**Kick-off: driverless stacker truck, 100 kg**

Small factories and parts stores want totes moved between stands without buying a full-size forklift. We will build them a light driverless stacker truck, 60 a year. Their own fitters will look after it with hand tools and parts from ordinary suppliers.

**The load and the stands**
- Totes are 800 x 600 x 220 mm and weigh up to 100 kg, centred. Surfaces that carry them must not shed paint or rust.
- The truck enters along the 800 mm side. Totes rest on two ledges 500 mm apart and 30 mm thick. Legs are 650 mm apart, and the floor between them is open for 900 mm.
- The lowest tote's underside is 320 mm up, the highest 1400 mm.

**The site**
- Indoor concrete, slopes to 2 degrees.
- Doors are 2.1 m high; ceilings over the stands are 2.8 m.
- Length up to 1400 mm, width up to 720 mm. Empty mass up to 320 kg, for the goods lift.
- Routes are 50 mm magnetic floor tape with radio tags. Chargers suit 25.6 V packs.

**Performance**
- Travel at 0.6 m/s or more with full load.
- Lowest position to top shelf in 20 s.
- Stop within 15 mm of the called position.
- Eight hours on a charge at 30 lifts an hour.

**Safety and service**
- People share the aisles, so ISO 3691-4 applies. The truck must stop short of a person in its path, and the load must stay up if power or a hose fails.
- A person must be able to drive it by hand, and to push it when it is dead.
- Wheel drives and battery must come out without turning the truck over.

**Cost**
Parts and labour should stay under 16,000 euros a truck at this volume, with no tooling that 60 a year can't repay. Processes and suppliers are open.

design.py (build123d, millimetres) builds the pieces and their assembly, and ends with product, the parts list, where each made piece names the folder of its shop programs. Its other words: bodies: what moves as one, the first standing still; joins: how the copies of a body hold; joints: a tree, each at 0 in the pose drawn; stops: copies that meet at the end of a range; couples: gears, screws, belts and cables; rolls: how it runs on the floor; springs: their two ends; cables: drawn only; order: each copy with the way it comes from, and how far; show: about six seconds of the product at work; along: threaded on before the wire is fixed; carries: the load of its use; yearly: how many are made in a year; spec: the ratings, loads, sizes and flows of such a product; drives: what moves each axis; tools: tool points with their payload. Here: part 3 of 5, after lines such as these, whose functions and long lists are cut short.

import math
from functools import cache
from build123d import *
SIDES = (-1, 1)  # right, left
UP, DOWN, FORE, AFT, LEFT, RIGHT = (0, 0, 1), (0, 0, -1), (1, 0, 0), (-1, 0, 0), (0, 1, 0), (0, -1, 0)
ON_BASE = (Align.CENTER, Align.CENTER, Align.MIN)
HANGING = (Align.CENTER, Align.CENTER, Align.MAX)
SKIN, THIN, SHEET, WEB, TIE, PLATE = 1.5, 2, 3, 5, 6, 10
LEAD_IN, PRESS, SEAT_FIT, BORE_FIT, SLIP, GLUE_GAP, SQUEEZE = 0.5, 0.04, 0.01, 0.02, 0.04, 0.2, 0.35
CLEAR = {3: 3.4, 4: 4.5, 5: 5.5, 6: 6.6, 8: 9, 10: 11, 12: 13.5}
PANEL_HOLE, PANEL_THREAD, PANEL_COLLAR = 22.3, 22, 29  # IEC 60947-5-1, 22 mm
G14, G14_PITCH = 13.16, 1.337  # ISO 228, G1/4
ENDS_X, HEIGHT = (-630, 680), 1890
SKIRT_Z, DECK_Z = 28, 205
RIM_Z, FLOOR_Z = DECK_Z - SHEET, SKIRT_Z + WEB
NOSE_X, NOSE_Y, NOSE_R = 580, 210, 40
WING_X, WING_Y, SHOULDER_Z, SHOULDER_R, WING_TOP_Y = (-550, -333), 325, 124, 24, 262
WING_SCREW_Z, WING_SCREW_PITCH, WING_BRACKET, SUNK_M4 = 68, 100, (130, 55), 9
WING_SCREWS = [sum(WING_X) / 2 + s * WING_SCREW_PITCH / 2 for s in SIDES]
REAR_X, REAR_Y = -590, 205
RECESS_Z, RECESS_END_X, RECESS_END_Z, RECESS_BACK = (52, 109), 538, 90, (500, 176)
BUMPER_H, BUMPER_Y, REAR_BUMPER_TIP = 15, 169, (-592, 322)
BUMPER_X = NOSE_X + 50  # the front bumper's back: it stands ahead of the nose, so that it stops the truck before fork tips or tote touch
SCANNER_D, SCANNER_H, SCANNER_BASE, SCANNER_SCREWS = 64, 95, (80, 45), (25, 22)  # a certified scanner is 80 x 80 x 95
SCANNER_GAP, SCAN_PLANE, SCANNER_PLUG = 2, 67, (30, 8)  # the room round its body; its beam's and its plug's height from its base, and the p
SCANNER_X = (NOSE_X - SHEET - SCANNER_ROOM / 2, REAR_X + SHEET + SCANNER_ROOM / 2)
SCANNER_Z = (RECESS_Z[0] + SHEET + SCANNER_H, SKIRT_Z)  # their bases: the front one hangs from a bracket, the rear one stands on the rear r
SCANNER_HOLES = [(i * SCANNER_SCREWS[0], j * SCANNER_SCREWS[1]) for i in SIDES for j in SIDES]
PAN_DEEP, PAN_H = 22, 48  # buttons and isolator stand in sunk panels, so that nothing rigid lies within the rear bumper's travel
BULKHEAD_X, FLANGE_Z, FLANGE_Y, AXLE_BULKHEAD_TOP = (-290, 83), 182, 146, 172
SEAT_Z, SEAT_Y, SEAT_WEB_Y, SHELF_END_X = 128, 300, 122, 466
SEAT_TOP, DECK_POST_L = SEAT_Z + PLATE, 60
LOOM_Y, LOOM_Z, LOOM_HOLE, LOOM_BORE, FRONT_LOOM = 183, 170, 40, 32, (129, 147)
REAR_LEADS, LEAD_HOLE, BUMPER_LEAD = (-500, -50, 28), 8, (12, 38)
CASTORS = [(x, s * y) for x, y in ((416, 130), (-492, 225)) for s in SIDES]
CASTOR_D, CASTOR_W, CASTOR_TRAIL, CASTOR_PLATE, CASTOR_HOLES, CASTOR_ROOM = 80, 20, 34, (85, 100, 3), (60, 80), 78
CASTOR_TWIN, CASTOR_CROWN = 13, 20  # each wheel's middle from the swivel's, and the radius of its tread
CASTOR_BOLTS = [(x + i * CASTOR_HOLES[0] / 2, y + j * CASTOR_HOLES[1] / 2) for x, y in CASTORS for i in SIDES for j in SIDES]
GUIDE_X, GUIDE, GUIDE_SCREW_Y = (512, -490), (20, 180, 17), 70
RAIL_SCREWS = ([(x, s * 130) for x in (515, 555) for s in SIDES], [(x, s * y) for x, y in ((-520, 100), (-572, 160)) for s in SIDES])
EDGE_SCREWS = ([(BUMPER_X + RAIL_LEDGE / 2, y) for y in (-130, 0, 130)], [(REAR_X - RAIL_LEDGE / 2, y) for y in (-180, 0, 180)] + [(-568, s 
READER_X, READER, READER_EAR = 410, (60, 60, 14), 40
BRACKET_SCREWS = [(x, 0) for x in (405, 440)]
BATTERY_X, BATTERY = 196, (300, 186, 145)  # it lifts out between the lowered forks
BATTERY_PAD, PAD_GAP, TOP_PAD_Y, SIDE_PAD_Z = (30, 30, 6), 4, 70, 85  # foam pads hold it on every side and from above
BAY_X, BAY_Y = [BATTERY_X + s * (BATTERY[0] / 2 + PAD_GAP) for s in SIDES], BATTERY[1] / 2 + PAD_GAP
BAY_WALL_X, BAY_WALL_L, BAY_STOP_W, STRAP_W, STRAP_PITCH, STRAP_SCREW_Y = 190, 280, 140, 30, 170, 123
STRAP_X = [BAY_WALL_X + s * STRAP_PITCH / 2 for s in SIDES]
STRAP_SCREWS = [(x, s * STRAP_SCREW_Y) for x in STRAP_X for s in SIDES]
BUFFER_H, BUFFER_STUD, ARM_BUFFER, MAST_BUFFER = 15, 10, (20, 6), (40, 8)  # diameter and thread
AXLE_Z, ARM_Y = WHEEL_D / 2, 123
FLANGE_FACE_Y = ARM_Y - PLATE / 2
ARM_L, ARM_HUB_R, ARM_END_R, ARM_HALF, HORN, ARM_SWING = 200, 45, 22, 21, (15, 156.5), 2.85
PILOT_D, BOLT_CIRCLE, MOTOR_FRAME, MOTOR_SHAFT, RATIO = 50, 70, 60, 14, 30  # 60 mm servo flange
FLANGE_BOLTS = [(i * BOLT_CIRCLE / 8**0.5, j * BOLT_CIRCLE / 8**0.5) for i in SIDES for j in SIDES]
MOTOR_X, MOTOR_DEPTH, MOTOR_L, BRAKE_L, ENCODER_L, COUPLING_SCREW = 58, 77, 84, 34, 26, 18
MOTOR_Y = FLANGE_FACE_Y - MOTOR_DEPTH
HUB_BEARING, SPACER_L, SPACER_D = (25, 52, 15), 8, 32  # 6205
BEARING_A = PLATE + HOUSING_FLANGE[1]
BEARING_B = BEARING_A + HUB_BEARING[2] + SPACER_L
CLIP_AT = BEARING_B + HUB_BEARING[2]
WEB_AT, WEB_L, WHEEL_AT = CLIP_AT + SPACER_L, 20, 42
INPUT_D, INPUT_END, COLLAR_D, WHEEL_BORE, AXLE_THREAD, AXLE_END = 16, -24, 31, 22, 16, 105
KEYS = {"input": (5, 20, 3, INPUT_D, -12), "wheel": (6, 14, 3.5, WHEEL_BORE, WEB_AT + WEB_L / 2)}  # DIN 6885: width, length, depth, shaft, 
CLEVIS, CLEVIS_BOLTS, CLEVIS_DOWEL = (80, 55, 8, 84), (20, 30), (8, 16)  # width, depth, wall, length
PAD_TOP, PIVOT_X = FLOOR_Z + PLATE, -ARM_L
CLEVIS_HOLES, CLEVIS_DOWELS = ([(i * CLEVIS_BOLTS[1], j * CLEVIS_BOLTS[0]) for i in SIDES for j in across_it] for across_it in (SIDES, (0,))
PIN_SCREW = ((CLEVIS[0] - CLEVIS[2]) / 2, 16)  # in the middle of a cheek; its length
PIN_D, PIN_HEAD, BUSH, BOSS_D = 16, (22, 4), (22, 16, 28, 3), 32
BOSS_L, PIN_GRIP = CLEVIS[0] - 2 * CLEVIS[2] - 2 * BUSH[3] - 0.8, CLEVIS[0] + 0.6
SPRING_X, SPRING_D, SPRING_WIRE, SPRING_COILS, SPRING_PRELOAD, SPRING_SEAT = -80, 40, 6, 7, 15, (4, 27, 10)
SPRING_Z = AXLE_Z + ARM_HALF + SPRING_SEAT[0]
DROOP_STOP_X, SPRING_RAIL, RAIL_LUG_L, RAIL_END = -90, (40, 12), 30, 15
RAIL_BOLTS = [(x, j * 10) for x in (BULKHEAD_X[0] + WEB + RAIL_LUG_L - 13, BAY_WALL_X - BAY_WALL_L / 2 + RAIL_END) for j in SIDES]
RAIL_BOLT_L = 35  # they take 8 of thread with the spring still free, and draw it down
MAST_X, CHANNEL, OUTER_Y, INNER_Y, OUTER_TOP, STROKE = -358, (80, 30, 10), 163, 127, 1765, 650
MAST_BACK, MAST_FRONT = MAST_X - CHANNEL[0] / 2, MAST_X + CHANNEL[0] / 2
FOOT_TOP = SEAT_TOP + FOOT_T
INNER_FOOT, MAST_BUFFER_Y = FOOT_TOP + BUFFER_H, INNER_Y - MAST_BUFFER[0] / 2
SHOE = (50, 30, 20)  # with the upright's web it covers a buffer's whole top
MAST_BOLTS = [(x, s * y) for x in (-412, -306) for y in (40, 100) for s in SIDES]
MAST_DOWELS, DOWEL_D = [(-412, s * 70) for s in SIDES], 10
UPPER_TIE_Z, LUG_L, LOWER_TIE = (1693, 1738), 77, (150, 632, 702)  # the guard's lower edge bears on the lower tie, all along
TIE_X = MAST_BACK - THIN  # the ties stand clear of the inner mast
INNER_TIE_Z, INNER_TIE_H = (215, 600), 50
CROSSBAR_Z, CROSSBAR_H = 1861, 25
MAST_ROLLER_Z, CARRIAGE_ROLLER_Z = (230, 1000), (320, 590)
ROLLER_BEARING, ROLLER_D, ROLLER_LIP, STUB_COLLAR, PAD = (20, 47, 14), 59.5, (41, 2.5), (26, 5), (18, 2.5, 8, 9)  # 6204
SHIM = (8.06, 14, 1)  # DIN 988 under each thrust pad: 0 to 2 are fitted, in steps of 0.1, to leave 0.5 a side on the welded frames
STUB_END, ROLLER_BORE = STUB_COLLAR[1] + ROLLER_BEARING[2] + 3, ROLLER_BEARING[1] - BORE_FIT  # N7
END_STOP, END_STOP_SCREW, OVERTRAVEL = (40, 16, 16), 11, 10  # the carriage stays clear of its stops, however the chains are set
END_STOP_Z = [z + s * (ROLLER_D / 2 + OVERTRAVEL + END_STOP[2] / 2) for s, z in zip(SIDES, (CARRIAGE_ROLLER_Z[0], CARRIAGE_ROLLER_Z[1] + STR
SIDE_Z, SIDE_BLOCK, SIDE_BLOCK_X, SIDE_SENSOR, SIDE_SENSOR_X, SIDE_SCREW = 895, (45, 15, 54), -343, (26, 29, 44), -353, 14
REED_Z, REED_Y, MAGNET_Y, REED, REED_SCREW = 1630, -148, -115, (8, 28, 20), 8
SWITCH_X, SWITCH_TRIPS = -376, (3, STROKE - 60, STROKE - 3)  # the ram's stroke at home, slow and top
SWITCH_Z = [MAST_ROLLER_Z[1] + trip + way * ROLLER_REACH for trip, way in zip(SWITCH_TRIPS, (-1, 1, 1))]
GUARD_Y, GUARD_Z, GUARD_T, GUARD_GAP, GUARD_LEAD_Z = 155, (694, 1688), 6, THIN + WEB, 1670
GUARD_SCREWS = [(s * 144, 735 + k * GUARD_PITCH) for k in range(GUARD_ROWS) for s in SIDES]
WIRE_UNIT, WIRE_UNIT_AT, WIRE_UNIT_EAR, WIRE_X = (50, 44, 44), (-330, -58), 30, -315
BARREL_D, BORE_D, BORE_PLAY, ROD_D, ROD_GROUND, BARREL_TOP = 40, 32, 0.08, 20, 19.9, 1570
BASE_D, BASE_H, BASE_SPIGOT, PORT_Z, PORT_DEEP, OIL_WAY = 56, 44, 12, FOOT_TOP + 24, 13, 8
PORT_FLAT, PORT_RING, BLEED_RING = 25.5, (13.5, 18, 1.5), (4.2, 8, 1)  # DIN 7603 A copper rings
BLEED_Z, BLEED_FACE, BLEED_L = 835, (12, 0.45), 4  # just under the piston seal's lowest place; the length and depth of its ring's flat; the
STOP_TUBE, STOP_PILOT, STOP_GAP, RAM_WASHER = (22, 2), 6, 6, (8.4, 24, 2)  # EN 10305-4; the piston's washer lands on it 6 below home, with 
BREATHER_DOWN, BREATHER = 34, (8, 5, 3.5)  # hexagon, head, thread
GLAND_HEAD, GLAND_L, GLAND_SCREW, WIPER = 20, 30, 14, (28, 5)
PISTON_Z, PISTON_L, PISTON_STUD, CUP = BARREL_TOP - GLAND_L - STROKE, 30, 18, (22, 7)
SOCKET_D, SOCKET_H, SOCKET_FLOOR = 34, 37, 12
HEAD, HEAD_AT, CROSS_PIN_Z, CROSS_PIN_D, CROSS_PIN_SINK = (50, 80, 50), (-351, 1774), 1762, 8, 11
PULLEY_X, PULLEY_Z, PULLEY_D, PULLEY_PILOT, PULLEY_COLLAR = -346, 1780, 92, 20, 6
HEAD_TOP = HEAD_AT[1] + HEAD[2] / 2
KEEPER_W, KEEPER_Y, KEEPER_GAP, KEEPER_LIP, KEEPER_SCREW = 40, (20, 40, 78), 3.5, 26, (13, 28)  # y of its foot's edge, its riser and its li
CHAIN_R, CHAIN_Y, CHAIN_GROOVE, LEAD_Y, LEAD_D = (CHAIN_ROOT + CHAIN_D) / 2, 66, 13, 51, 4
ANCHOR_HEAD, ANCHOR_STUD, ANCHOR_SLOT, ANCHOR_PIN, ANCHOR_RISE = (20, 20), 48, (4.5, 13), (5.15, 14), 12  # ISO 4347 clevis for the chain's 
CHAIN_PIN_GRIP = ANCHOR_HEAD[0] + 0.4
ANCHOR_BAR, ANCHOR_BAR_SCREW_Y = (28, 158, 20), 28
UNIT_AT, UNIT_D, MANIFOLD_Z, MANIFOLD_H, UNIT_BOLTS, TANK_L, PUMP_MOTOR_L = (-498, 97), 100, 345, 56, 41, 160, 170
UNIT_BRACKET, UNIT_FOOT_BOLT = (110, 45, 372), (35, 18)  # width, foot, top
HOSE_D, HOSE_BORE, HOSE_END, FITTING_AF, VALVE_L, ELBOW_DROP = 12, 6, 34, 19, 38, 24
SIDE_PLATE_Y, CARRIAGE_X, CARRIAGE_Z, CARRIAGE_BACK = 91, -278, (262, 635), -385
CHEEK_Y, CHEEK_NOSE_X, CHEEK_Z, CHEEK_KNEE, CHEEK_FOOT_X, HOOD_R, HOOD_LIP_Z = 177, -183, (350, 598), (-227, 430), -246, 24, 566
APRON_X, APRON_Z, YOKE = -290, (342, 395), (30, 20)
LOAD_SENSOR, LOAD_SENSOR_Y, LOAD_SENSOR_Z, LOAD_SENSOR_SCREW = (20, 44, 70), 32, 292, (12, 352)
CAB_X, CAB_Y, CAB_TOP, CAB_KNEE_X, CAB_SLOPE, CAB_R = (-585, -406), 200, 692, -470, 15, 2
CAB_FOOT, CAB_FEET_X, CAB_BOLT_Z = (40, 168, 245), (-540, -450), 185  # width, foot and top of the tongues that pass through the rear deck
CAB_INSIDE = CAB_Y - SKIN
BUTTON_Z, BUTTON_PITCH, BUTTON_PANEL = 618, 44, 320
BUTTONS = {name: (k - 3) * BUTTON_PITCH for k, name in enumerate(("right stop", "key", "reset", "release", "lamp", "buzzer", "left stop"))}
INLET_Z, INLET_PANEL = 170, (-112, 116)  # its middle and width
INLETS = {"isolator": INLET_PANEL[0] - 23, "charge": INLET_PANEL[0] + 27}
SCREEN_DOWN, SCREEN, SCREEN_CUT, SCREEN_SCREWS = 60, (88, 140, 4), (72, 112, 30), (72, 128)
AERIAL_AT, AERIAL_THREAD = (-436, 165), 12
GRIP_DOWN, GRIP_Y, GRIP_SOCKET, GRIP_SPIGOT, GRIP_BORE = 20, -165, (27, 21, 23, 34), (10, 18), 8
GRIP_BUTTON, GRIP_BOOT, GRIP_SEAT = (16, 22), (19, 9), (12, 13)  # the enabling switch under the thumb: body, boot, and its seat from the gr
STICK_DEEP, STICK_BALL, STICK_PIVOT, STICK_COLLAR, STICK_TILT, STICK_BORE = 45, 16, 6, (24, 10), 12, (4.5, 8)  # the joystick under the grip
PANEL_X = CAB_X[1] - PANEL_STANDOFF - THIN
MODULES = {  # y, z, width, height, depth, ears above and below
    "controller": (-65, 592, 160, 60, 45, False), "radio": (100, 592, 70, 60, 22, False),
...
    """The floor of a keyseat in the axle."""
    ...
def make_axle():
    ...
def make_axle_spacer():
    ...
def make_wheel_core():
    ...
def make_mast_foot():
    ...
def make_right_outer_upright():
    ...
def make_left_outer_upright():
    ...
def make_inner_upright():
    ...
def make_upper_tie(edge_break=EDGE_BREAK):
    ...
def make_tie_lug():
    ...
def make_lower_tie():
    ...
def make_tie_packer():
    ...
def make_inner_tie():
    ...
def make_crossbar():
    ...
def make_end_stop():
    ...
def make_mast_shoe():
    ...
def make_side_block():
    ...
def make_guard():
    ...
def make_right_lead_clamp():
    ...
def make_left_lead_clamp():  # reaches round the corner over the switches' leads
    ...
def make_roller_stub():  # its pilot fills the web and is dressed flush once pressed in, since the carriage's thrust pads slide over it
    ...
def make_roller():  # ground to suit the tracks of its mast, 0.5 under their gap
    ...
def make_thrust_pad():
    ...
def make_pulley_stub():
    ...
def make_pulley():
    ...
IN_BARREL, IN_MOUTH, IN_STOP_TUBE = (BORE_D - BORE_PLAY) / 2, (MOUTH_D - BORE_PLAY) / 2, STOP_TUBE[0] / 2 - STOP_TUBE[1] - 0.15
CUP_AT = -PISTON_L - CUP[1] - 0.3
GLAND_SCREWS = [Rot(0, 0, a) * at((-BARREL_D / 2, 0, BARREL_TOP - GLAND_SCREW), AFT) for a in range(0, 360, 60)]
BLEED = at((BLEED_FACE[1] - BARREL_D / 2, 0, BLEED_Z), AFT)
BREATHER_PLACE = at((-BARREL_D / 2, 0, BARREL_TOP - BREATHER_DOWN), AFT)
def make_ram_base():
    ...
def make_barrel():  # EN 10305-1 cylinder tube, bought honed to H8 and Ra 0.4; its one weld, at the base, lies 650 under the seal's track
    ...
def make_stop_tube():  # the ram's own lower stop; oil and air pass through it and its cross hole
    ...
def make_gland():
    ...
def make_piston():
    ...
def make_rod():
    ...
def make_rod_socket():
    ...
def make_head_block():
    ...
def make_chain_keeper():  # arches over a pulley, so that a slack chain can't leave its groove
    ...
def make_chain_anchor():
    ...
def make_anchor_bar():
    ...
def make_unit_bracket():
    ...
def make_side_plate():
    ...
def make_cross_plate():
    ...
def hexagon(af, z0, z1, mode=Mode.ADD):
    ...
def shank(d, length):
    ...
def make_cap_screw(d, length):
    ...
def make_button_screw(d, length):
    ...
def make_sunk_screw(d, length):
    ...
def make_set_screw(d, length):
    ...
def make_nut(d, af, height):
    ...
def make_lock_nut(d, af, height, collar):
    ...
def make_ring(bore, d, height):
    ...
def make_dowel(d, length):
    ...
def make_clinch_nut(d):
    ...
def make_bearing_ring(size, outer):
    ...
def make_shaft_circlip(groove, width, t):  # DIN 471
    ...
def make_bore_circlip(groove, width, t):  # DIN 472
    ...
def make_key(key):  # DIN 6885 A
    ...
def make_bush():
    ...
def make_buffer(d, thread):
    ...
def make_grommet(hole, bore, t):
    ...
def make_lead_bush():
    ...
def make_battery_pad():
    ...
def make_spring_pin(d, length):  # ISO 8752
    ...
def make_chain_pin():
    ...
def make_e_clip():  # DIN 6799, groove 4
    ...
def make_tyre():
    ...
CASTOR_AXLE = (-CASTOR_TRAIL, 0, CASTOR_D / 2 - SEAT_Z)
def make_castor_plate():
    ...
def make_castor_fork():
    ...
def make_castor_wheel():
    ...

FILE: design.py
@cache
def make_gearbox_case():
    """z is the output axis, from the flange; the motor's flange faces +x."""
    with BuildPart() as case:
        with BuildSketch():
            RectangleRounded(MOTOR_FRAME + 2, MOTOR_FRAME + 2, 5)
        extrude(amount=-8)
        turn([(0, 3), (PILOT_D / 2 - 0.02, 3), (PILOT_D / 2 - 0.02, -8), (30, -8), (30, -48), (28, -50), (28, -MOTOR_DEPTH - 28, 6), (0, -MOTOR_DEPTH - 28)])
        pin((0, 0, -MOTOR_DEPTH), FORE, 48, MOTOR_X)
        with BuildSketch(Plane.YZ.offset(MOTOR_X)):
            with Locations((0, -MOTOR_DEPTH)):
                RectangleRounded(MOTOR_FRAME, MOTOR_FRAME, 5)
        extrude(amount=-12)
        for d, top, depth in ((30.1, 3, 33), (50, -27, 40), (44, -66, 24)):  # output bearing, planetary stages, bevel stage
            drill([(0, 0, top)], DOWN, d, depth)
        for d, depth in ((PILOT_D + 0.04, 3.5), (26.1, MOTOR_X)):
            drill([(MOTOR_X, 0, -MOTOR_DEPTH)], AFT, d, depth)
        drill([(MOTOR_X - COUPLING_SCREW, -MOTOR_FRAME / 2, -MOTOR_DEPTH)], LEFT, 8, MOTOR_FRAME)  # to the coupling's screw
        drill([(x, y, 0) for x, y in FLANGE_BOLTS], DOWN, 5, 8)
        drill([(MOTOR_X, y, z - MOTOR_DEPTH) for y, z in FLANGE_BOLTS], AFT, 4, 12)
    return case.part


def make_gearbox_output():
    width = KEYS["input"][0]
    with BuildPart() as output:
        turn([(0, -66.5), (20, -66.5), (20, -61), (7, -61), (7, -52), (24, -52), (24, -27.1), (15, -27.1), (15, 3), (INPUT_D / 2, 3), (INPUT_D / 2, INPUT_END - 1), (0, INPUT_END - 1)])
        block((0, INPUT_D / 2 + 2.3), (-width / 2, width / 2), (INPUT_END - 1, 3), Mode.SUBTRACT)
    return output.part


def make_gearbox_input():
    """z points from the motor's flange into the gearbox."""
    with BuildPart() as pinion:
        turn([(MOTOR_SHAFT / 2, 5), (13, 5), (13, 34), (10, 36), (10, 48), (0, 48), (0, 31), (MOTOR_SHAFT / 2, 31)])
        block((0, MOTOR_SHAFT / 2 + 2.3), (-2.5, 2.5), (5, 31), Mode.SUBTRACT)
        drill([(0, 0, COUPLING_SCREW)], AFT, 5, 13)
    return pinion.part


MOTOR_PLUGS = (-MOTOR_L + 16, -MOTOR_L - BRAKE_L - ENCODER_L / 2)


def make_motor_stator():
    """z is the shaft's axis, from the flange; the plugs stand on +x."""
    with BuildPart() as stator:
        with BuildSketch():
            RectangleRounded(MOTOR_FRAME, MOTOR_FRAME, 5)
        extrude(amount=-7)
        with BuildSketch(Plane.XY.offset(-7)):
            RegularPolygon(MOTOR_FRAME / 2, 8, major_radius=False, rotation=22.5)
        extrude(amount=7 - MOTOR_L)
        pin((0, 0, 0), UP, PILOT_D, 3)
        pin((0, 0, MOTOR_PLUGS[0]), FORE, 16, MOTOR_FRAME / 2 + 10)
        drill([(0, 0, 3)], DOWN, MOTOR_SHAFT + 0.1, MOTOR_L + 3)
        drill([(0, 0, -14)], DOWN, 31, MOTOR_L - 26)
        drill([(x, y, 0) for x, y in FLANGE_BOLTS], DOWN, CLEAR[4], 7)
    return stator.part


def make_motor_rotor():
    r, disc = MOTOR_SHAFT / 2, -MOTOR_L - 4
    with BuildPart() as rotor:
        turn([(0, 30), (r, 30), (r, -14.1), (15, -14.1), (15, 12.1 - MOTOR_L), (r, 12.1 - MOTOR_L), (r, disc), (22, disc), (22, disc - 3), (4, disc - 3),
              (4, MOTOR_PLUGS[1]), (18, MOTOR_PLUGS[1]), (18, MOTOR_PLUGS[1] - 1), (0, MOTOR_PLUGS[1] - 1)])  # magnets, brake disc, code disc
        block((0, r + 2), (-2.48, 2.48), (9, 27))  # key
    return rotor.part


def make_motor_brake():
    with BuildPart() as brake:
        turn([(23, 0), (29, 0), (29, -BRAKE_L), (4.5, -BRAKE_L), (4.5, -7.2), (23, -7.2)])
    return brake.part


def make_motor_encoder():
    with BuildPart() as encoder:
        turn([(20, 0), (27, 0), (27, -ENCODER_L, 4), (0, -ENCODER_L), (0, 6 - ENCODER_L), (20, 6 - ENCODER_L)])
        pin((24, 0, -ENCODER_L / 2), FORE, 14, MOTOR_FRAME / 2 - 14)
    return encoder.part


# ---------------------------------------------------------------- Bought units: hydraulics


def make_cup_seal():
    r, h = CUP[0] / 2, CUP[1]
    w = BORE_D / 2 - r
    with BuildPart() as seal:
        turn([(r + 0.1, 0), (r + w - 0.1, 0), (r + w + SQUEEZE, 0.82 * h), (r + 0.88 * w, h), (r + 0.7 * w, h), (r + w / 2, 0.55 * h), (r + 0.3 * w, h), (r + 0.12 * w, h), (r - SQUEEZE, 0.82 * h)])
    return seal.part


def make_breather():
    af, head, thread = BREATHER
    with BuildPart() as breather:
        hexagon(af, 0, head)
        pin((0, 0, 0), DOWN, 5, thread)
        Hole(1.25)  # its filter disc isn't drawn
    return breather.part


def make_wiper():
    with BuildPart() as wiper:
        turn([(ROD_D / 2 + 1.5, 0), (WIPER[0] / 2 - 0.5, 0), (WIPER[0] / 2, 0.5), (WIPER[0] / 2, WIPER[1]), (ROD_D / 2 + 1.5, WIPER[1]), (ROD_D / 2 - SQUEEZE, WIPER[1] + 2), (ROD_D / 2, WIPER[1] - 1)])
    return wiper.part


UNIT_PORT = (0, -UNIT_AT[1], -ELBOW_DROP)
UNIT_TOP = MANIFOLD_H / 2 + PUMP_MOTOR_L


def make_power_unit():
    """The origin is the manifold's middle; the motor stands on it and the tank hangs below."""
    r, top, floor = UNIT_D / 2, MANIFOLD_H / 2, -MANIFOLD_H / 2 - TANK_L
    with BuildPart() as power:
        Box(UNIT_D, UNIT_D, MANIFOLD_H)
        turn([(0, top), (r - 1, top), (r - 1, top + 14), (44, top + 14), (44, UNIT_TOP - 30), (46, UNIT_TOP - 30), (46, UNIT_TOP, 10), (0, UNIT_TOP)])  # motor
        turn([(0, floor), (r - 1, floor, 10), (r - 1, -top), (r - 4, -top), (r - 4, floor + 3, 7), (0, floor + 3)])  # tank
        pin((0, 0, 0), DOWN, 60, top + 60)  # gear pump
        pin((3 - r, 0, -top - 25), AFT, 24, 18)  # filler and breather
        pin((-r, 20, 0), AFT, 34, 26)  # lowering valve's coil
        pin((-r, 20, 0), AFT, 16, 32)  # its hand knob, behind the door
        pin((-r, -22, 0), AFT, 18, 18)  # relief valve
        for s in SIDES:
            pin((-12 + s * 14, -20, UNIT_TOP), UP, 10, 10)  # terminal studs
        pin((0, 0, 0), RIGHT, 20, UNIT_AT[1] + 10)  # pressure elbow
        pin((0, UNIT_PORT[1], 0), DOWN, 19, ELBOW_DROP)
        pin(UNIT_PORT, DOWN, G14, 9)
        drill([(0, UNIT_PORT[1], 0)], DOWN, HOSE_BORE, ELBOW_DROP + 9)
        drill([(0, 0, 0)], RIGHT, HOSE_BORE + 1, UNIT_AT[1] + 4)
        drill([(0, 0, 5)], DOWN, HOSE_BORE + 2, top + 65)
        drill([(s * UNIT_BOLTS, -r, 0) for s in SIDES], LEFT, 10, 20)
    return power.part


def make_burst_valve():
    with BuildPart() as valve:
        hexagon(FITTING_AF, 0, VALVE_L)
        pin((0, 0, -11), UP, G14, VALVE_L + 20)
        Hole(HOSE_BORE / 2)
    return valve.part


HOSE_FROM = (MAST_X - PORT_FLAT - PORT_RING[2] - VALVE_L, 0, PORT_Z)
HOSE_TO = (UNIT_AT[0] - HOSE_FROM[0], 0, MANIFOLD_Z - ELBOW_DROP - PORT_Z)
HOSE_R = -HOSE_TO[0] - HOSE_END


def make_hose():
    """From the burst valve to the pump's elbow, with a crimped swivel nut at each end."""
    x, _, top = HOSE_TO
    with BuildPart() as hose:
        with BuildLine(Plane.XZ) as path:
            RadiusArc((x + HOSE_R, 0), (x, HOSE_R), HOSE_R)
            Line((x, HOSE_R), (x, top - HOSE_END))
        with BuildSketch(Plane.YZ.offset(x + HOSE_R)):
            Circle(HOSE_D / 2)
            Circle(HOSE_BORE / 2, mode=Mode.SUBTRACT)
        sweep(path=path.line)
        for mouth, way in (((0, 0, 0), AFT), (HOSE_TO, DOWN)):
            with BuildSketch(Plane(at(mouth, way))):
                RegularPolygon(FITTING_AF / 2, 6, major_radius=False)
            extrude(amount=15)
            pin(mouth, way, HOSE_D + 5, HOSE_END)
            drill([mouth], way, G14, 9)
            drill([mouth], way, HOSE_BORE, HOSE_END)
    return hose.part


# ---------------------------------------------------------------- Bought units: supply, sensors and controls

BATTERY_PLUG, BATTERY_HANDLE = (-BATTERY[0] / 2 - 14, -16, 121), (120, 24, 16)


def make_battery():
    (x, y, z), (length, width, high), top = BATTERY_PLUG, BATTERY_HANDLE, BATTERY[2]
    with BuildPart() as battery:
        Box(*BATTERY, align=ON_BASE)
        fillet(battery.edges(), 6)
        block((x, 0), (y - 12, y + 12), (z - 12, z + 12))  # keyed two-pole plug
        block((-length / 2, length / 2), (-width / 2, width / 2), (top, top + high))  # carrying handle
        block((10 - length / 2, length / 2 - 10), (-width, width), (top - 6, top + high - 5), Mode.SUBTRACT)
    return battery.part


def make_front_edge():
    with BuildPart() as edge:
        raise_from(Plane.XY, outline(both([(BUMPER_X + 0.5, -BUMPER_Y), (ENDS_X[1], -BUMPER_Y, 6)])), 0, BUMPER_H)
        fillet([e for e in edge.edges().group_by(Axis.Z)[-1] if e.center().X > BUMPER_X + 1], 3)
        drill([(x, y, 0) for x, y in EDGE_SCREWS[0]], UP, 5, 10)
    return edge.part


def make_rear_edge():
    wall = shifted([PLAN[-1], *PLAN[:2]], -0.5)[1:]
    x, y = REAR_BUMPER_TIP
    with BuildPart() as edge:
        raise_from(Plane.XY, outline(both([(ENDS_X[0], -REAR_Y - 4, 30), (x, -y, 5), plan_at(wall, y=-y), wall[0]])), 0, BUMPER_H)
        drill([(u, v, 0) for u, v in EDGE_SCREWS[1]], UP, 5, 10)
    return edge.part

def make_scanner():
    """It hangs from its base, with its plug on -x."""
    side, high = SCANNER_BASE
    r = SCANNER_D / 2
    with BuildPart() as scanner:
        with BuildSketch():
            RectangleRounded(side, side, 8)
        extrude(amount=-high)
        turn([(0, -high), (r, -high), (r, -high - 4), (r - 2, -high - 5), (r - 5, 14 - SCANNER_H), (r, 13 - SCANNER_H), (r, -SCANNER_H, 4), (0, -SCANNER_H)])
        pin((0, 0, -SCANNER_PLUG[0]), AFT, 12, side / 2 + SCANNER_PLUG[1])
        drill([(x, y, 0) for x, y in SCANNER_HOLES], DOWN, 4, 10)
    return scanner.part


def make_guide_bar():
    with BuildPart() as bar:
        Box(*GUIDE, align=ON_BASE)
        chamfer(bar.edges().filter_by(Axis.Y), 1)
        drill([(0, s * GUIDE_SCREW_Y, 0) for s in SIDES], UP, 4, 10)
    return bar.part


def make_tag_reader():
    with BuildPart() as reader:
        with BuildSketch():
            RectangleRounded(2 * READER_EAR + 16, READER[1], 6)
            punch([(s * READER_EAR, 0) for s in SIDES], CLEAR[4])
        extrude(amount=-4)
        with BuildSketch(Plane.XY.offset(-4)):
            RectangleRounded(*READER[:2], 5)
        extrude(amount=READER[2])
    return reader.part


def make_side_sensor():
    """z points away from the mast, x forward."""
    depth, out, high = SIDE_SENSOR
    with BuildPart() as sensor:
        with BuildSketch():
            RectangleRounded(depth, high, 5)
        extrude(amount=out)
        fillet(sensor.edges().group_by(Axis.Z)[-1], 2)
        block((depth / 2 - 1.5, depth), (-10, 10), (3, out - 5), Mode.SUBTRACT)  # window
        drill([(0, s * SIDE_SCREW, out) for s in SIDES], DOWN, CLEAR[4], out)
        drill([(0, s * SIDE_SCREW, out) for s in SIDES], DOWN, 8, 6)
    return sensor.part


def make_reed_block(width, high):
    with BuildPart() as reed:
        with BuildSketch():
            RectangleRounded(width, high, 2)
            punch([(s * REED_SCREW, 0) for s in SIDES], CLEAR[3])
        extrude(amount=REED[0])
    return reed.part


def make_proximity_switch():
    with BuildPart() as switch:
        turn([(0, 0), (6, 0), (6, 32), (4.5, 34), (4.5, 38), (0, 38)])
    return switch.part


def make_wire_unit():
    with BuildPart() as unit:
        Box(*WIRE_UNIT, align=ON_BASE)
        fillet(unit.edges().filter_by(Axis.Y).group_by(Axis.Z)[-1], 5)
        block((-WIRE_UNIT_EAR - 6, 0), (-WIRE_UNIT[1] / 2, WIRE_UNIT[1] / 2), (0, 4))
        pin((WIRE_X - WIRE_UNIT_AT[0], 14, 0), UP, 8, WIRE_UNIT[2] + 4)
        drill([(-WIRE_UNIT_EAR, s * 14, 0) for s in SIDES], UP, CLEAR[4], 4)
    return unit.part


def make_wire_end():
    with BuildPart() as end:
        turn([*shank(4, 7), (2, 0), (3.5, 0), (3.5, 8), (1.5, 14), (0, 14)])
    return end.part


def make_load_sensor():
    depth, width, high = LOAD_SENSOR
    with BuildPart() as sensor:
        raise_from(Plane.YZ, outline(across([(width / 2, 0, 16), (width / 2, high, 3)])), -depth, 0)
        drill([(0, 0, 22)], AFT, 22, 1.5)  # lens
        drill([(0, s * LOAD_SENSOR_SCREW[0], LOAD_SENSOR_SCREW[1] - LOAD_SENSOR_Z) for s in SIDES], AFT, 4, 10)
    return sensor.part


PANEL_DEEP = 36


def make_panel_device(head, deep=PANEL_DEEP):
    """A 22 mm panel device; head is the profile of what stands in front of its collar."""
    with BuildPart() as device:
        turn([(0, -deep), (PANEL_THREAD / 2, -deep), (PANEL_THREAD / 2, 0), (PANEL_COLLAR / 2, 0), (PANEL_COLLAR / 2, 5, 1.5), *head])
    return device.part


def make_key_switch():
    with BuildPart() as switch:
        add(make_panel_device([(10, 5), (10, 14, 1), (0, 14)]))
        block((-1, 1), (-5, 5), (8, 14), Mode.SUBTRACT)  # keyhole
    return switch.part


def make_isolator():
    with BuildPart() as isolator:
        add(make_panel_device([(11, 5), (11, 16), (0, 16)]))
        block((-20, 20), (-4, 4), (14, 30))
    return isolator.part


def make_stop_head():
    with BuildPart() as head:
        turn([(0, 5), (9, 5), (9, 20), (20, 20, 1.5), (20, 39, 9), (0, 39)])
    return head.part


def make_screen():
    with BuildPart() as screen:
        with BuildSketch():
            RectangleRounded(*SCREEN[:2], 4)
            with GridLocations(*SCREEN_SCREWS, 2, 2):
                Circle(CLEAR[3] / 2, mode=Mode.SUBTRACT)
        extrude(amount=SCREEN[2])
        Box(*SCREEN_CUT, align=HANGING)
        with Locations((0, 0, SCREEN[2])):
            Box(54, 95, 1.6, mode=Mode.SUBTRACT)  # 4.3 inch glass
    return screen.part


def make_aerial():
    with BuildPart() as aerial:
        turn([(0, -12), (AERIAL_THREAD / 2, -12), (AERIAL_THREAD / 2, 0), (10, 0), (10, 10), (6, 16), (4, 90, 3), (0, 90)])
    return aerial.part


def make_joystick_base():
    collar, high = STICK_COLLAR
    with BuildPart() as base:
        turn([(0, -STICK_DEEP), (PANEL_THREAD / 2, -STICK_DEEP), (PANEL_THREAD / 2, 0), (GRIP_SOCKET[0] / 2, 0), (GRIP_SOCKET[0] / 2, 3), (collar / 2, high), (0, high)])
        with Locations((0, 0, STICK_PIVOT)):
            Sphere(STICK_BALL / 2 + 0.05, mode=Mode.SUBTRACT)
        drill([(0, 0, STICK_PIVOT)], DOWN, STICK_BORE[1], STICK_PIVOT + STICK_DEEP)
    return base.part


def make_joystick_lever():
    """Ball, boot and steel spigot; at full tilt the boot's rim meets the base. Its centring spring and sensors aren't drawn"""
    _, waist, cuff, top = GRIP_SOCKET
    tilt = math.radians(STICK_TILT)
    foot = STICK_PIVOT + (STICK_COLLAR[1] - STICK_PIVOT + waist / 2 * math.sin(tilt)) / math.cos(tilt)
    with BuildPart() as lever:
        turn([(0, foot), (waist / 2, foot), (waist / 2, 22), (cuff / 2, 22), *rim(cuff / 2, top, -1, -1, 1)[::-1], (GRIP_SPIGOT[0] / 2, top), *rim(GRIP_SPIGOT[0] / 2, top + GRIP_SPIGOT[1], -1, -1)[::-1], (0, top + GRIP_SPIGOT[1])])
        with Locations((0, 0, STICK_PIVOT)):
            Sphere(STICK_BALL / 2)
        Hole(STICK_BORE[0] / 2)  # for the enabling switch's lead
    return lever.part


def make_grip_button():
    (d, deep), (boot, high) = GRIP_BUTTON, GRIP_BOOT
    with BuildPart() as button:
        turn([(0, -deep), (d / 2, -deep), (d / 2, 0), (boot / 2, 0), (boot / 2, high, 5), (0, high)])
    return button.part


def make_module(name):
    """A boxed unit with two ears; z points away from the control plate. Its terminals aren't drawn"""
    _, _, width, high, depth, upright = MODULES[name]
    with BuildPart() as module:
        with BuildSketch():
            RectangleRounded(*((width - 6, high + 4 * EAR) if upright else (width + 4 * EAR, high - 6)), 3)
            punch([(0, s * (high / 2 + EAR)) if upright else (s * (width / 2 + EAR), 0) for s in SIDES], CLEAR[4])
        extrude(amount=THIN)
        with BuildSketch():
            RectangleRounded(width, high, 3)
        extrude(amount=depth)
        with Locations((0, 0, depth)):
            with GridLocations(width / 5, 0, 4, 1):
                Box(width / 14, 0.6 * high, 5, mode=Mode.SUBTRACT)  # cooling ribs
    return module.part


def make_din_rail():
    width, back, high, t = DIN
    with BuildPart() as rail:
        raise_from(Plane.YZ, outline(across([(back / 2, 0), (back / 2, high - t), (width / 2, high - t), (width / 2, high), (back / 2 - t, high), (back / 2 - t, t)])), -DIN_L / 2, DIN_L / 2)
        drill([(y - DIN_AT[0], 0, 0) for y, _ in DIN_SCREWS], UP, CLEAR[4], t)
    return rail.part


def make_din_device(name):
    """Its foot hooks behind the rail's lips."""
    _, width, depth = DIN_DEVICES[name]
    lip, _, high, t = DIN
    half = [(lip / 2, high), (lip / 2, high - t), (lip / 2 - 0.6, high - t), (lip / 2 + 0.5, high - 4), (DIN_DEVICE_H / 2, high - 4), (DIN_DEVICE_H / 2, depth - 15), (23, depth - 15), (23, depth)]
    with BuildPart() as device:
        raise_from(Plane.YZ, outline(across(half)), -width / 2, width / 2)
    return device.part


# ---------------------------------------------------------------- Places; the right side comes first

FLIP, HALF_TURN = Rot(180, 0, 0), Rot(0, 0, 180)


def up(z):
    return Pos(0, 0, z)


def upright_plate(x, y, z):
    """The place of a plate that stands along the vehicle with its middle at y."""
    return at((x, y + PLATE / 2, z), RIGHT, FORE)


def on_panel(y, z, off=0):
    return at((PANEL_X - off, y, z), AFT, RIGHT)


def on_tab(x, z, off=0):
    return at((x, TAB_Y + off, z), LEFT, AFT)


RAIL_Z = SKIRT_Z - SHEET
SCANNERS = [Pos(SCANNER_X[0], 0, SCANNER_Z[0]), Pos(SCANNER_X[1], 0, SCANNER_Z[1]) * HALF_TURN * FLIP]
SWIVELS = [Pos(x, y, SEAT_Z) for x, y in CASTORS]
HUBS = [at((0, s * FLANGE_FACE_Y, AXLE_Z), (0, s, 0), AFT) for s in SIDES]
MOTORS = [at((-MOTOR_X, s * MOTOR_Y, AXLE_Z), FORE, UP) for s in SIDES]
HUB_BEARINGS = [hub * up(z) for hub in HUBS for z in (BEARING_A, BEARING_B)]
PIVOTS = [at((PIVOT_X, s * (ARM_Y - CLEVIS[0] / 2), AXLE_Z), (0, s, 0)) for s in SIDES]
SPRING_SEATS = [at((SPRING_X, s * ARM_Y, z), way) for z, way in ((AXLE_Z + ARM_HALF, UP), (FLANGE_Z, DOWN)) for s in SIDES]
BUFFERS = [at((x, s * y, z), way) for x, y, z, way in ((DROOP_STOP_X, ARM_Y, FLOOR_Z, UP), (0, ARM_Y, FLANGE_Z, DOWN)) for s in SIDES]
ROLLER_STUBS = [at((MAST_X, s * y, z), (0, s, 0)) for y, zs in ((INNER_Y, MAST_ROLLER_Z), (SIDE_PLATE_Y, CARRIAGE_ROLLER_Z)) for s in SIDES for z in zs]
PULLEY_STUBS = [at((PULLEY_X, s * HEAD[1] / 2, PULLEY_Z), (0, s, 0)) for s in SIDES]
SEATED, BEARING_W = STUB_COLLAR[1], ROLLER_BEARING[2]
MAST_BEARINGS = [stub * up(SEATED) for stub in ROLLER_STUBS] + [stub * up(PULLEY_COLLAR + k * BEARING_W) for stub in PULLEY_STUBS for k in (0, 1)]
MAST_CLIPS = [stub * up(z + 0.05) for stubs, z in ((ROLLER_STUBS, SEATED + BEARING_W), (PULLEY_STUBS, PULLEY_COLLAR + 2 * BEARING_W)) for stub in stubs]
KEEPERS = [Pos(PULLEY_X, 0, HEAD_TOP) * turned for turned in (HALF_TURN, Location())]
GROMMETS = [*[at((BULKHEAD_X[0], s * LOOM_Y, LOOM_Z), FORE) for s in SIDES], at((BULKHEAD_X[1], *FRONT_LOOM), FORE)]
RAM = Pos(MAST_X, 0, 0)
RAM_WASHERS = [RAM * up(z) * FLIP for z in (SEAT_TOP, PISTON_Z + CUP_AT)]  # under the base, under the piston's seal
ANCHOR_BAR_Z, YOKE_Z = UPPER_TIE_Z[0] + 1, APRON_Z[1] - YOKE[1]
ANCHOR_SEATS = [Pos(PULLEY_X + k * CHAIN_R, s * CHAIN_Y, z + ANCHOR_BAR[2]) for k, z in ((-1, ANCHOR_BAR_Z), (1, YOKE_Z)) for s in SIDES]
SIDE_SENSORS = [at((SIDE_SENSOR_X, s * (OUTER_Y + SIDE_BLOCK[1]), SIDE_Z), (0, s, 0), FORE) for s in SIDES]
REEDS = [at((MAST_FRONT, REED_Y, REED_Z), FORE, LEFT), at((MAST_FRONT, MAGNET_Y, REED_Z), FORE, UP)]
SWITCH_Y = INNER_Y + SEATED + BEARING_W + 3  # 2 from a roller's rim
CHAIN_PINS = [seat * at((0, -ANCHOR_HEAD[0] / 2, ANCHOR_RISE + ANCHOR_PIN[1]), LEFT) for seat in ANCHOR_SEATS]
PORT, BLEED_SEAT = at((MAST_X - PORT_FLAT, 0, PORT_Z), AFT), RAM * BLEED
LEAD_BUSHES = [at((NOSE_X, *BUMPER_LEAD), FORE), at((REAR_X, REAR_LEADS[1], BUMPER_LEAD[1]), AFT), at((MAST_BACK - GUARD_GAP - GUARD_T, LEAD_Y, GUARD_LEAD_Z), AFT),
               *[Pos(seat.position.X, LEAD_Y, seat.position.Z) for seat in ANCHOR_SEATS[::2]]]
GUARD_FIXINGS = [at((MAST_BACK, y, z), AFT) for y, z in GUARD_SCREWS]
UNIT_FACE_Y = UNIT_AT[1] - UNIT_D / 2
PANEL_PLACES = {name: at((CAB_X[0] + PAN_DEEP, y, BUTTON_Z), AFT, UP) for name, y in BUTTONS.items()}
STOP_PLACES = [PANEL_PLACES[side + " stop"] for side in ("right", "left")]
INLET_PLACES = [at((REAR_X + PAN_DEEP, y, INLET_Z), AFT, UP) for y in INLETS.values()]
PANEL_NUTS = [p * up(-THIN) * FLIP for p in (*PANEL_PLACES.values(), *INLET_PLACES)] + [GRIP_PLACE * up(-SKIN - WEB) * FLIP]
BATTERY_PADS = [Pos(x, s * TOP_PAD_Y, FLANGE_Z - PAD_GAP / 2) for x in STRAP_X for s in SIDES]
BATTERY_PADS += [at((x, s * (BAY_Y - PAD_GAP / 2), SIDE_PAD_Z), (0, -s, 0)) for s in SIDES for x in STRAP_X]
BATTERY_PADS += [at((x + s * PAD_GAP / 2, 0, SIDE_PAD_Z), (s, 0, 0)) for s, x in zip(SIDES, BAY_X[::-1])]
ENABLING = Pos(GRIP_FOOT) * THUMB

if __name__ == "__main__":
    assembly = Compound(children=[
        up(SKIRT_Z) * make_floor(),  # Floor-1
        Pos(BULKHEAD_X[0], 0) * make_mast_bulkhead(),  # Mast bulkhead-1
        Location() * make_keel(),  # Keel-1
        *[Pos(BAY_WALL_X, 0) * turned * make_battery_wall() for turned in (HALF_TURN, Location())],  # Battery wall
        *[Pos(x, 0, FLOOR_Z) * make_battery_stop() for x in (BAY_X[1], BAY_X[0] - WEB)],  # Battery stop
        *[Pos(BULKHEAD_X[1] + WEB / 2, 0) * turned * make_axle_bulkhead() for turned in (HALF_TURN, Location())],  # Axle bulkhead
        *[Pos(PIVOT_X, s * ARM_Y, FLOOR_Z) * make_pivot_pad() for s in SIDES],  # Pivot pad
        *[Pos(BULKHEAD_X[0] + WEB, s * ARM_Y, FLANGE_Z) * make_rail_lug() for s in SIDES],  # Rail lug
        *[Pos(BULKHEAD_X[0], s * SEAT_WEB_Y, FLOOR_Z) * make_seat_web() for s in SIDES],  # Seat web
        up(SEAT_Z) * make_mast_seat(),  # Mast seat-1
        up(SEAT_Z) * make_castor_shelf(),  # Castor shelf-1
        Location() * make_skirt(),  # Skirt-1
        Location() * make_nose_sill(),  # Nose sill-1
        Location() * make_rear_sill(),  # Rear sill-1
        Location() * make_rear_wall(),  # Rear wall-1
        Pos(REAR_X + PAN_DEEP, INLET_PANEL[0], INLET_Z) * make_inlet_panel(),  # Inlet panel-1
        Location() * make_right_wing(),  # Right wing-1
        Location() * make_left_wing(),  # Left wing-1
        *[Pos(sum(WING_X) / 2, s * (WING_Y - SHEET - WEB / 2), FLOOR_Z) * make_wing_bracket() for s in SIDES],  # Wing bracket
        *[at((x, s * WING_Y, WING_SCREW_Z), (0, s, 0)) * make_sunk_screw(4, 8) for s in SIDES for x in WING_SCREWS],  # Wing screw
        up(RECESS_Z[0] - SHEET) * make_recess_floor(),  # Recess floor-1
        up(RECESS_Z[0]) * make_recess_wall(),  # Recess wall-1
        up(RECESS_Z[1]) * make_recess_roof(),  # Recess roof-1
        up(RIM_Z) * make_rear_deck(),  # Rear deck-1
        *[Pos(x, s * (CAB_INSIDE + WEB / 2), SEAT_TOP) * make_deck_post() for s in SIDES for x in CAB_FEET_X],  # Deck post
        up(RIM_Z) * make_deck_cover(),  # Deck cover-1
        *[place * make_deck_bracket() for place in DECK_BRACKETS],  # Deck bracket
        *[place * up(-THIN) * FLIP * make_clinch_nut(4) for place in DECK_SCREWS],  # Deck nut
        *[place * up(SHEET) * make_button_screw(4, 10) for place in DECK_SCREWS],  # Deck screw
        *[place * make_grommet(LOOM_HOLE, LOOM_BORE, WEB) for place in GROMMETS],  # Grommet
        Pos(*REAR_LEADS[:2], SEAT_Z) * make_grommet(REAR_LEADS[2], REAR_LEADS[2] - 6, PLATE),  # Seat grommet-1
        *[place * make_lead_bush() for place in LEAD_BUSHES],  # Lead bush
        up(RAIL_Z) * make_front_rail(),  # Front rail-1
        up(RAIL_Z) * make_rear_rail(),  # Rear rail-1
        *[at((x, y, RAIL_Z), DOWN) * make_button_screw(5, 10) for x, y in RAIL_SCREWS[0] + RAIL_SCREWS[1]],  # Rail screw
        up(SKIRT_Z) * make_front_edge(),  # Front bumper-1
        up(SKIRT_Z) * make_rear_edge(),  # Rear bumper-1
        *[at((x, y, RAIL_Z), DOWN) * make_button_screw(5, 10) for x, y in EDGE_SCREWS[0] + EDGE_SCREWS[1]],  # Bumper screw
        *[Pos(x, 0, SKIRT_Z) * make_guide_bar() for x in GUIDE_X],  # Guide sensor
        *[at((x, s * GUIDE_SCREW_Y, RAIL_Z), DOWN) * make_button_screw(4, 10) for x in GUIDE_X for s in SIDES],  # Guide screw
        Pos(READER_X, 0, SKIRT_Z) * make_tag_reader(),  # Tag reader-1
        *[at((READER_X + s * READER_EAR, 0, SKIRT_Z - 4), DOWN) * make_button_screw(4, 10) for s in SIDES],  # Reader screw
        up(SEAT_TOP) * make_scanner_bracket(),  # Scanner bracket-1
        *[Pos(x, y, SEAT_TOP + SHEET) * make_button_screw(5, 10) for x, y in BRACKET_SCREWS],  # Bracket screw
        *[place * make_scanner() for place in SCANNERS],  # Scanner
        *[place * Pos(x, y, SHEET) * make_button_screw(4, 10) for place in SCANNERS for x, y in SCANNER_HOLES],  # Scanner screw
        Pos(BATTERY_X, 0, FLOOR_Z) * make_battery(),  # Battery-1
        *[Pos(x, 0, FLANGE_Z) * make_battery_strap() for x in STRAP_X],  # Battery strap
        *[Pos(x, y, FLANGE_Z + SHEET) * make_button_screw(5, 10) for x, y in STRAP_SCREWS],  # Strap screw
        *[place * make_battery_pad() for place in BATTERY_PADS],  # Battery pad
        *[place * make_castor_plate() for place in SWIVELS],  # Castor plate
        *[place * make_castor_fork() for place in SWIVELS],  # Castor fork
        *[place * at(CASTOR_AXLE, LEFT) * up(s * CASTOR_TWIN) * make_castor_wheel() for place in SWIVELS for s in SIDES],  # Castor wheel
        *[at((x, y, SEAT_Z - CASTOR_PLATE[2]), DOWN) * make_cap_screw(8, 12) for x, y in CASTOR_BOLTS],  # Castor bolt
        *[place * make_buffer(*ARM_BUFFER) for place in BUFFERS],  # Rubber buffer
        *[at((0, s * ARM_Y - PLATE / 2, AXLE_Z), LEFT, AFT) * make_swing_arm() for s in SIDES],  # Swing arm
        *[at((PIVOT_X, s * ARM_Y + BOSS_L / 2, AXLE_Z), RIGHT) * make_arm_boss() for s in SIDES],  # Arm boss
        *[at((PIVOT_X, s * ARM_Y + k * BOSS_L / 2, AXLE_Z), (0, k, 0)) * make_bush() for s in SIDES for k in SIDES],  # Pivot bush
        *[at((PIVOT_X, s * ARM_Y, PAD_TOP), FORE) * make_clevis() for s in SIDES],  # Clevis
        *[Pos(PIVOT_X + x, s * ARM_Y + y, PAD_TOP - CLEVIS_DOWEL[1] / 2) * make_dowel(*CLEVIS_DOWEL) for s in SIDES for x, y in CLEVIS_DOWELS],  # Clevis dowel
        *[Pos(PIVOT_X + x, s * ARM_Y + y, PAD_TOP + CLEVIS[2]) * make_cap_screw(8, 16) for s in SIDES for x, y in CLEVIS_HOLES],  # Clevis bolt
        *[place * make_pivot_pin() for place in PIVOTS],  # Pivot pin
        *[Pos(PIVOT_X, s * ARM_Y + PIN_SCREW[0], AXLE_Z + (PIN_D - SLIP) / 2 + PIN_SCREW[1]) * make_set_screw(4, PIN_SCREW[1]) for s in SIDES],  # Pivot screw
        *[place * up(PIN_GRIP + 0.05) * make_shaft_circlip(15.2, 2.2, 1) for place in PIVOTS],  # Pivot circlip
        *[place * make_spring_seat() for place in SPRING_SEATS],  # Spring seat
        *[place * up(SPRING_SEAT[0] + SPRING_SEAT[2]) * make_cap_screw(5, 25) for place in SPRING_SEATS],  # Seat screw
        *[Pos(SPRING_X, s * ARM_Y, SPRING_Z) * make_spring() for s in SIDES],  # Wheel spring
        *[Pos(0, s * ARM_Y, FLANGE_Z) * make_spring_rail() for s in SIDES],  # Spring rail
        *[Pos(x, s * ARM_Y + y, FLANGE_Z + SPRING_RAIL[1]) * make_cap_screw(6, RAIL_BOLT_L) for s in SIDES for x, y in RAIL_BOLTS],  # Spring rail bolt
        *[hub * make_gearbox_case() for hub in HUBS],  # Gearbox case
        *[hub * make_gearbox_output() for hub in HUBS],  # Gearbox output
        *[motor * make_gearbox_input() for motor in MOTORS],  # Gearbox input
        *[motor * make_motor_stator() for motor in MOTORS],  # Motor stator
        *[motor * make_motor_rotor() for motor in MOTORS],  # Motor rotor
        *[motor * up(-MOTOR_L) * make_motor_brake() for motor in MOTORS],  # Motor brake
        *[motor * up(-MOTOR_L - BRAKE_L) * make_motor_encoder() for motor in MOTORS],  # Motor encoder
        *[motor * Pos(x, y, -7) * FLIP * make_cap_screw(4, 16) for motor in MOTORS for x, y in FLANGE_BOLTS],  # Motor screw
        *[motor * at((-MOTOR_SHAFT / 2 - 5, 0, COUPLING_SCREW), AFT) * make_set_screw(5, 5) for motor in MOTORS],  # Coupling screw
        *[hub * make_hub_housing() for hub in HUBS],  # Hub housing
        *[hub * Pos(x, y, BEARING_A) * make_cap_screw(5, 25) for hub in HUBS for x, y in FLANGE_BOLTS],  # Housing screw
        *[place * make_bearing_ring(HUB_BEARING, False) for place in HUB_BEARINGS],  # Hub bearing inner ring
        *[place * make_bearing_ring(HUB_BEARING, True) for place in HUB_BEARINGS],  # Hub bearing outer ring
        *[hub * up(CLIP_AT + 0.05) * make_bore_circlip(55, 4.7, 2) for hub in HUBS],  # Hub circlip
        *[hub * make_axle() for hub in HUBS],  # Axle
        *[place * up(HUB_BEARING[2]) * make_axle_spacer() for place in HUB_BEARINGS],  # Axle spacer
        *[hub * key_place("input") * make_key("input") for hub in HUBS],  # Gearbox key
        *[hub * key_place("wheel") * make_key("wheel") for hub in HUBS],  # Wheel key
        *[hub * up(WHEEL_AT) * make_wheel_core() for hub in HUBS],  # Wheel core
        *[hub * up(WHEEL_AT) * make_tyre() for hub in HUBS],  # Tyre
        *[hub * up(WEB_AT + WEB_L) * make_ring(17, 30, 3) for hub in HUBS],  # Wheel washer
        *[hub * up(WEB_AT + WEB_L + 3) * make_lock_nut(AXLE_THREAD, 24, 14.8, 4.8) for hub in HUBS],  # Wheel nut
        up(SEAT_TOP) * make_mast_foot(),  # Mast foot-1
        *[Pos(x, y, SEAT_Z + 2) * make_dowel(DOWEL_D, 20) for x, y in MAST_DOWELS],  # Mast dowel
        *[Pos(MAST_X, s * MAST_BUFFER_Y, FOOT_TOP) * make_buffer(*MAST_BUFFER) for s in SIDES],  # Mast buffer
        *[at((x, y, SEAT_Z), DOWN) * make_ring(13, 24, 2.5) for x, y in MAST_BOLTS],  # Mast washer
        *[at((x, y, SEAT_Z - 2.5), DOWN) * make_cap_screw(12, 25) for x, y in MAST_BOLTS],  # Mast bolt
        Pos(MAST_X, -OUTER_Y) * make_right_outer_upright(),  # Right outer upright-1
        Pos(MAST_X, OUTER_Y) * HALF_TURN * make_left_outer_upright(),  # Left outer upright-1
        Pos(TIE_X - TIE, 0, UPPER_TIE_Z[0]) * make_upper_tie(),  # Upper tie-1
        *[Pos(TIE_X, s * (OUTER_Y + TIE / 2), UPPER_TIE_Z[0]) * make_tie_lug() for s in SIDES],  # Tie lug
        Pos(TIE_X - WEB, 0, LOWER_TIE[1]) * make_lower_tie(),  # Lower tie-1
        *[Pos(TIE_X, s * (LOWER_TIE[0] + OUTER_Y - CHANNEL[1]) / 2, LOWER_TIE[1]) * make_tie_packer() for s in SIDES],  # Tie packer
        *[RAM * turned * Pos(0, -INNER_Y) * make_inner_upright() for turned in (Location(), HALF_TURN)],  # Inner upright

        *[Pos(MAST_BACK, 0, z) * make_inner_tie() for z in INNER_TIE_Z],  # Inner tie
        RAM * up(CROSSBAR_Z) * make_crossbar(),  # Crossbar-1
        *[Pos(MAST_X, s * (INNER_Y - CHANNEL[2] - END_STOP[1] / 2), z) * make_end_stop() for z in END_STOP_Z for s in SIDES],  # End stop
        *[at((MAST_X + k * END_STOP_SCREW, s * INNER_Y, z), (0, s, 0)) * make_cap_screw(6, 20) for z in END_STOP_Z for s in SIDES for k in SIDES],  # End stop screw
        *[Pos(MAST_X, s * (INNER_Y - CHANNEL[2] - SHOE[1] / 2), INNER_FOOT + SHOE[2] / 2) * make_mast_shoe() for s in SIDES],  # Mast shoe
        *[at((MAST_X + k * END_STOP_SCREW, s * INNER_Y, INNER_FOOT + SHOE[2] / 2), (0, s, 0)) * make_cap_screw(6, 20) for s in SIDES for k in SIDES],  # Shoe screw
        *[stub * make_roller_stub() for stub in ROLLER_STUBS],  # Roller stub
        *[stub * up(SEATED) * make_roller() for stub in ROLLER_STUBS],  # Roller
        *[stub * up(STUB_END) * make_ring(*SHIM) for stub in ROLLER_STUBS],  # Pad shim
        *[stub * up(STUB_END + SHIM[2]) * make_thrust_pad() for stub in ROLLER_STUBS],  # Thrust pad
        *[stub * make_pulley_stub() for stub in PULLEY_STUBS],  # Pulley stub
        *[stub * up(PULLEY_COLLAR) * make_pulley() for stub in PULLEY_STUBS],  # Pulley
        *[place * make_bearing_ring(ROLLER_BEARING, False) for place in MAST_BEARINGS],  # Mast bearing inner ring
        *[place * make_bearing_ring(ROLLER_BEARING, True) for place in MAST_BEARINGS],  # Mast bearing outer ring
        *[place * make_shaft_circlip(19, 2.6, 1.2) for place in MAST_CLIPS],  # Stub circlip
        RAM * up(FOOT_TOP) * make_ram_base(),  # Ram base-1
        *[place * make_ring(*RAM_WASHER) for place in RAM_WASHERS],  # Ram washer
        *[place * up(RAM_WASHER[2]) * make_cap_screw(8, 16) for place in RAM_WASHERS],  # Ram screw
        RAM * make_stop_tube(),  # Stop tube-1
        RAM * make_barrel(),  # Barrel-1
        RAM * BREATHER_PLACE * make_breather(),  # Breather-1
        BLEED_SEAT * make_ring(*BLEED_RING),  # Bleed ring-1
        BLEED_SEAT * up(BLEED_RING[2]) * make_cap_screw(4, BLEED_L),  # Bleed screw-1
        RAM * up(BARREL_TOP) * make_gland(),  # Gland-1
        *[RAM * place * up(IN_MOUTH - 3 + 8 - BARREL_D / 2) * make_set_screw(6, 8) for place in GLAND_SCREWS],  # Gland screw
        RAM * up(BARREL_TOP + GLAND_HEAD - WIPER[1]) * make_wiper(),  # Wiper-1
        RAM * up(PISTON_Z) * make_piston(),  # Piston-1
        RAM * up(PISTON_Z - PISTON_L) * FLIP * make_cup_seal(),  # Piston seal-1
        RAM * up(PISTON_Z) * make_rod(),  # Rod-1
        RAM * up(CROSSBAR_Z - SOCKET_H) * make_rod_socket(),  # Rod socket-1
        RAM * up(CROSSBAR_Z + CROSSBAR_H) * make_sunk_screw(10, 60),  # Rod screw-1
        Pos(HEAD_AT[0], 0, HEAD_AT[1]) * make_head_block(),  # Head block-1
        *[place * make_chain_keeper() for place in KEEPERS],  # Chain keeper
        *[place * Pos(s * KEEPER_SCREW[0], KEEPER_SCREW[1], THIN) * make_button_screw(4, 8) for place in KEEPERS for s in SIDES],  # Keeper screw
        at((HEAD_AT[0] + HEAD[0] / 2, 0, CROSS_PIN_Z), FORE) * make_spring_pin(CROSS_PIN_D, HEAD[0]),  # Cross pin-1
        Pos(TIE_X, 0, ANCHOR_BAR_Z) * make_anchor_bar(),  # Anchor bar-1
        *[at((TIE_X - TIE, s * ANCHOR_BAR_SCREW_Y, ANCHOR_BAR_Z + ANCHOR_BAR[2] / 2), AFT) * make_cap_screw(8, 25) for s in SIDES],  # Anchor bar screw
        *[seat * up(ANCHOR_RISE) * make_chain_anchor() for seat in ANCHOR_SEATS],  # Chain anchor
        *[place * make_chain_pin() for place in CHAIN_PINS],  # Chain pin
        *[place * up(CHAIN_PIN_GRIP + 0.05) * make_e_clip() for place in CHAIN_PINS],  # Chain pin clip
        *[seat * make_nut(12, 18, 6) for seat in ANCHOR_SEATS],  # Anchor jam nut
        *[seat * up(-ANCHOR_BAR[2]) * FLIP * make_nut(12, 18, 10.8) for seat in ANCHOR_SEATS],  # Anchor nut
        *[Pos(SIDE_BLOCK_X, s * (OUTER_Y + SIDE_BLOCK[1] / 2), SIDE_Z) * make_side_block() for s in SIDES],  # Side block
        *[place * make_side_sensor() for place in SIDE_SENSORS],  # Side sensor
        *[place * Pos(0, s * SIDE_SCREW, SIDE_SENSOR[1] - 6) * make_cap_screw(4, 45) for place in SIDE_SENSORS for s in SIDES],  # Side sensor screw
        REEDS[0] * make_reed_block(*REED[1:]),  # Reed switch-1
        REEDS[1] * make_reed_block(*REED[1:]),  # Switch magnet-1
        *[place * Pos(s * REED_SCREW, 0, REED[0]) * make_button_screw(3, 12) for place in REEDS for s in SIDES],  # Reed screw
        *[at((SWITCH_X, SWITCH_Y, z), LEFT) * make_proximity_switch() for z in SWITCH_Z],  # Proximity switch
        *[at((SWITCH_X, OUTER_Y, z), LEFT, UP) * make_nut(12, 17, 4) for z in SWITCH_Z],  # Switch nut
        Pos(*WIRE_UNIT_AT, FOOT_TOP) * make_wire_unit(),  # Draw-wire encoder-1
        *[Pos(WIRE_UNIT_AT[0] - WIRE_UNIT_EAR, WIRE_UNIT_AT[1] + s * 14, FOOT_TOP + 4) * make_button_screw(4, 10) for s in SIDES],  # Encoder screw
        at((WIRE_X, WIRE_UNIT_AT[1] + 14, YOKE_Z), DOWN) * make_wire_end(),  # Wire end-1
        at((MAST_BACK - GUARD_GAP, 0, 0), AFT, UP) * make_guard(),  # Guard-1
        *[Pos(MAST_BACK, 0, z) * make_right_lead_clamp() for _, z in GUARD_SCREWS[::2]],  # Right lead clamp
        *[Pos(MAST_BACK, 0, z) * make_left_lead_clamp() for _, z in GUARD_SCREWS[::2]],  # Left lead clamp
        *[place * up(GUARD_GAP + GUARD_T) * make_ring(4.3, 12, 1) for place in GUARD_FIXINGS],  # Guard washer
        *[place * up(GUARD_GAP + GUARD_T + 1) * make_button_screw(4, 20) for place in GUARD_FIXINGS],  # Guard screw
        Pos(UNIT_AT[0], UNIT_FACE_Y, SEAT_TOP) * make_unit_bracket(),  # Unit bracket-1
        *[Pos(UNIT_AT[0] + s * UNIT_FOOT_BOLT[0], UNIT_FOOT_BOLT[1], SEAT_TOP + WEB) * make_cap_screw(8, 14) for s in SIDES],  # Unit foot bolt
        Pos(*UNIT_AT, MANIFOLD_Z) * make_power_unit(),  # Power unit-1
        *[at((UNIT_AT[0] + s * UNIT_BOLTS, UNIT_FACE_Y - WEB, MANIFOLD_Z), RIGHT) * make_cap_screw(10, 20) for s in SIDES],  # Unit bolt
        PORT * make_ring(*PORT_RING),  # Port ring-1
        PORT * up(PORT_RING[2]) * make_burst_valve(),  # Burst valve-1
        Pos(HOSE_FROM) * make_hose(),  # Hose-1
        *[upright_plate(0, s * (SIDE_PLATE_Y - PLATE / 2), 0) * make_side_plate() for s in SIDES],  # Side plate
        Pos(CARRIAGE_X, 0, CHEEK_Z[1] - SHEET) * make_cross_plate(),  # Cross plate-1
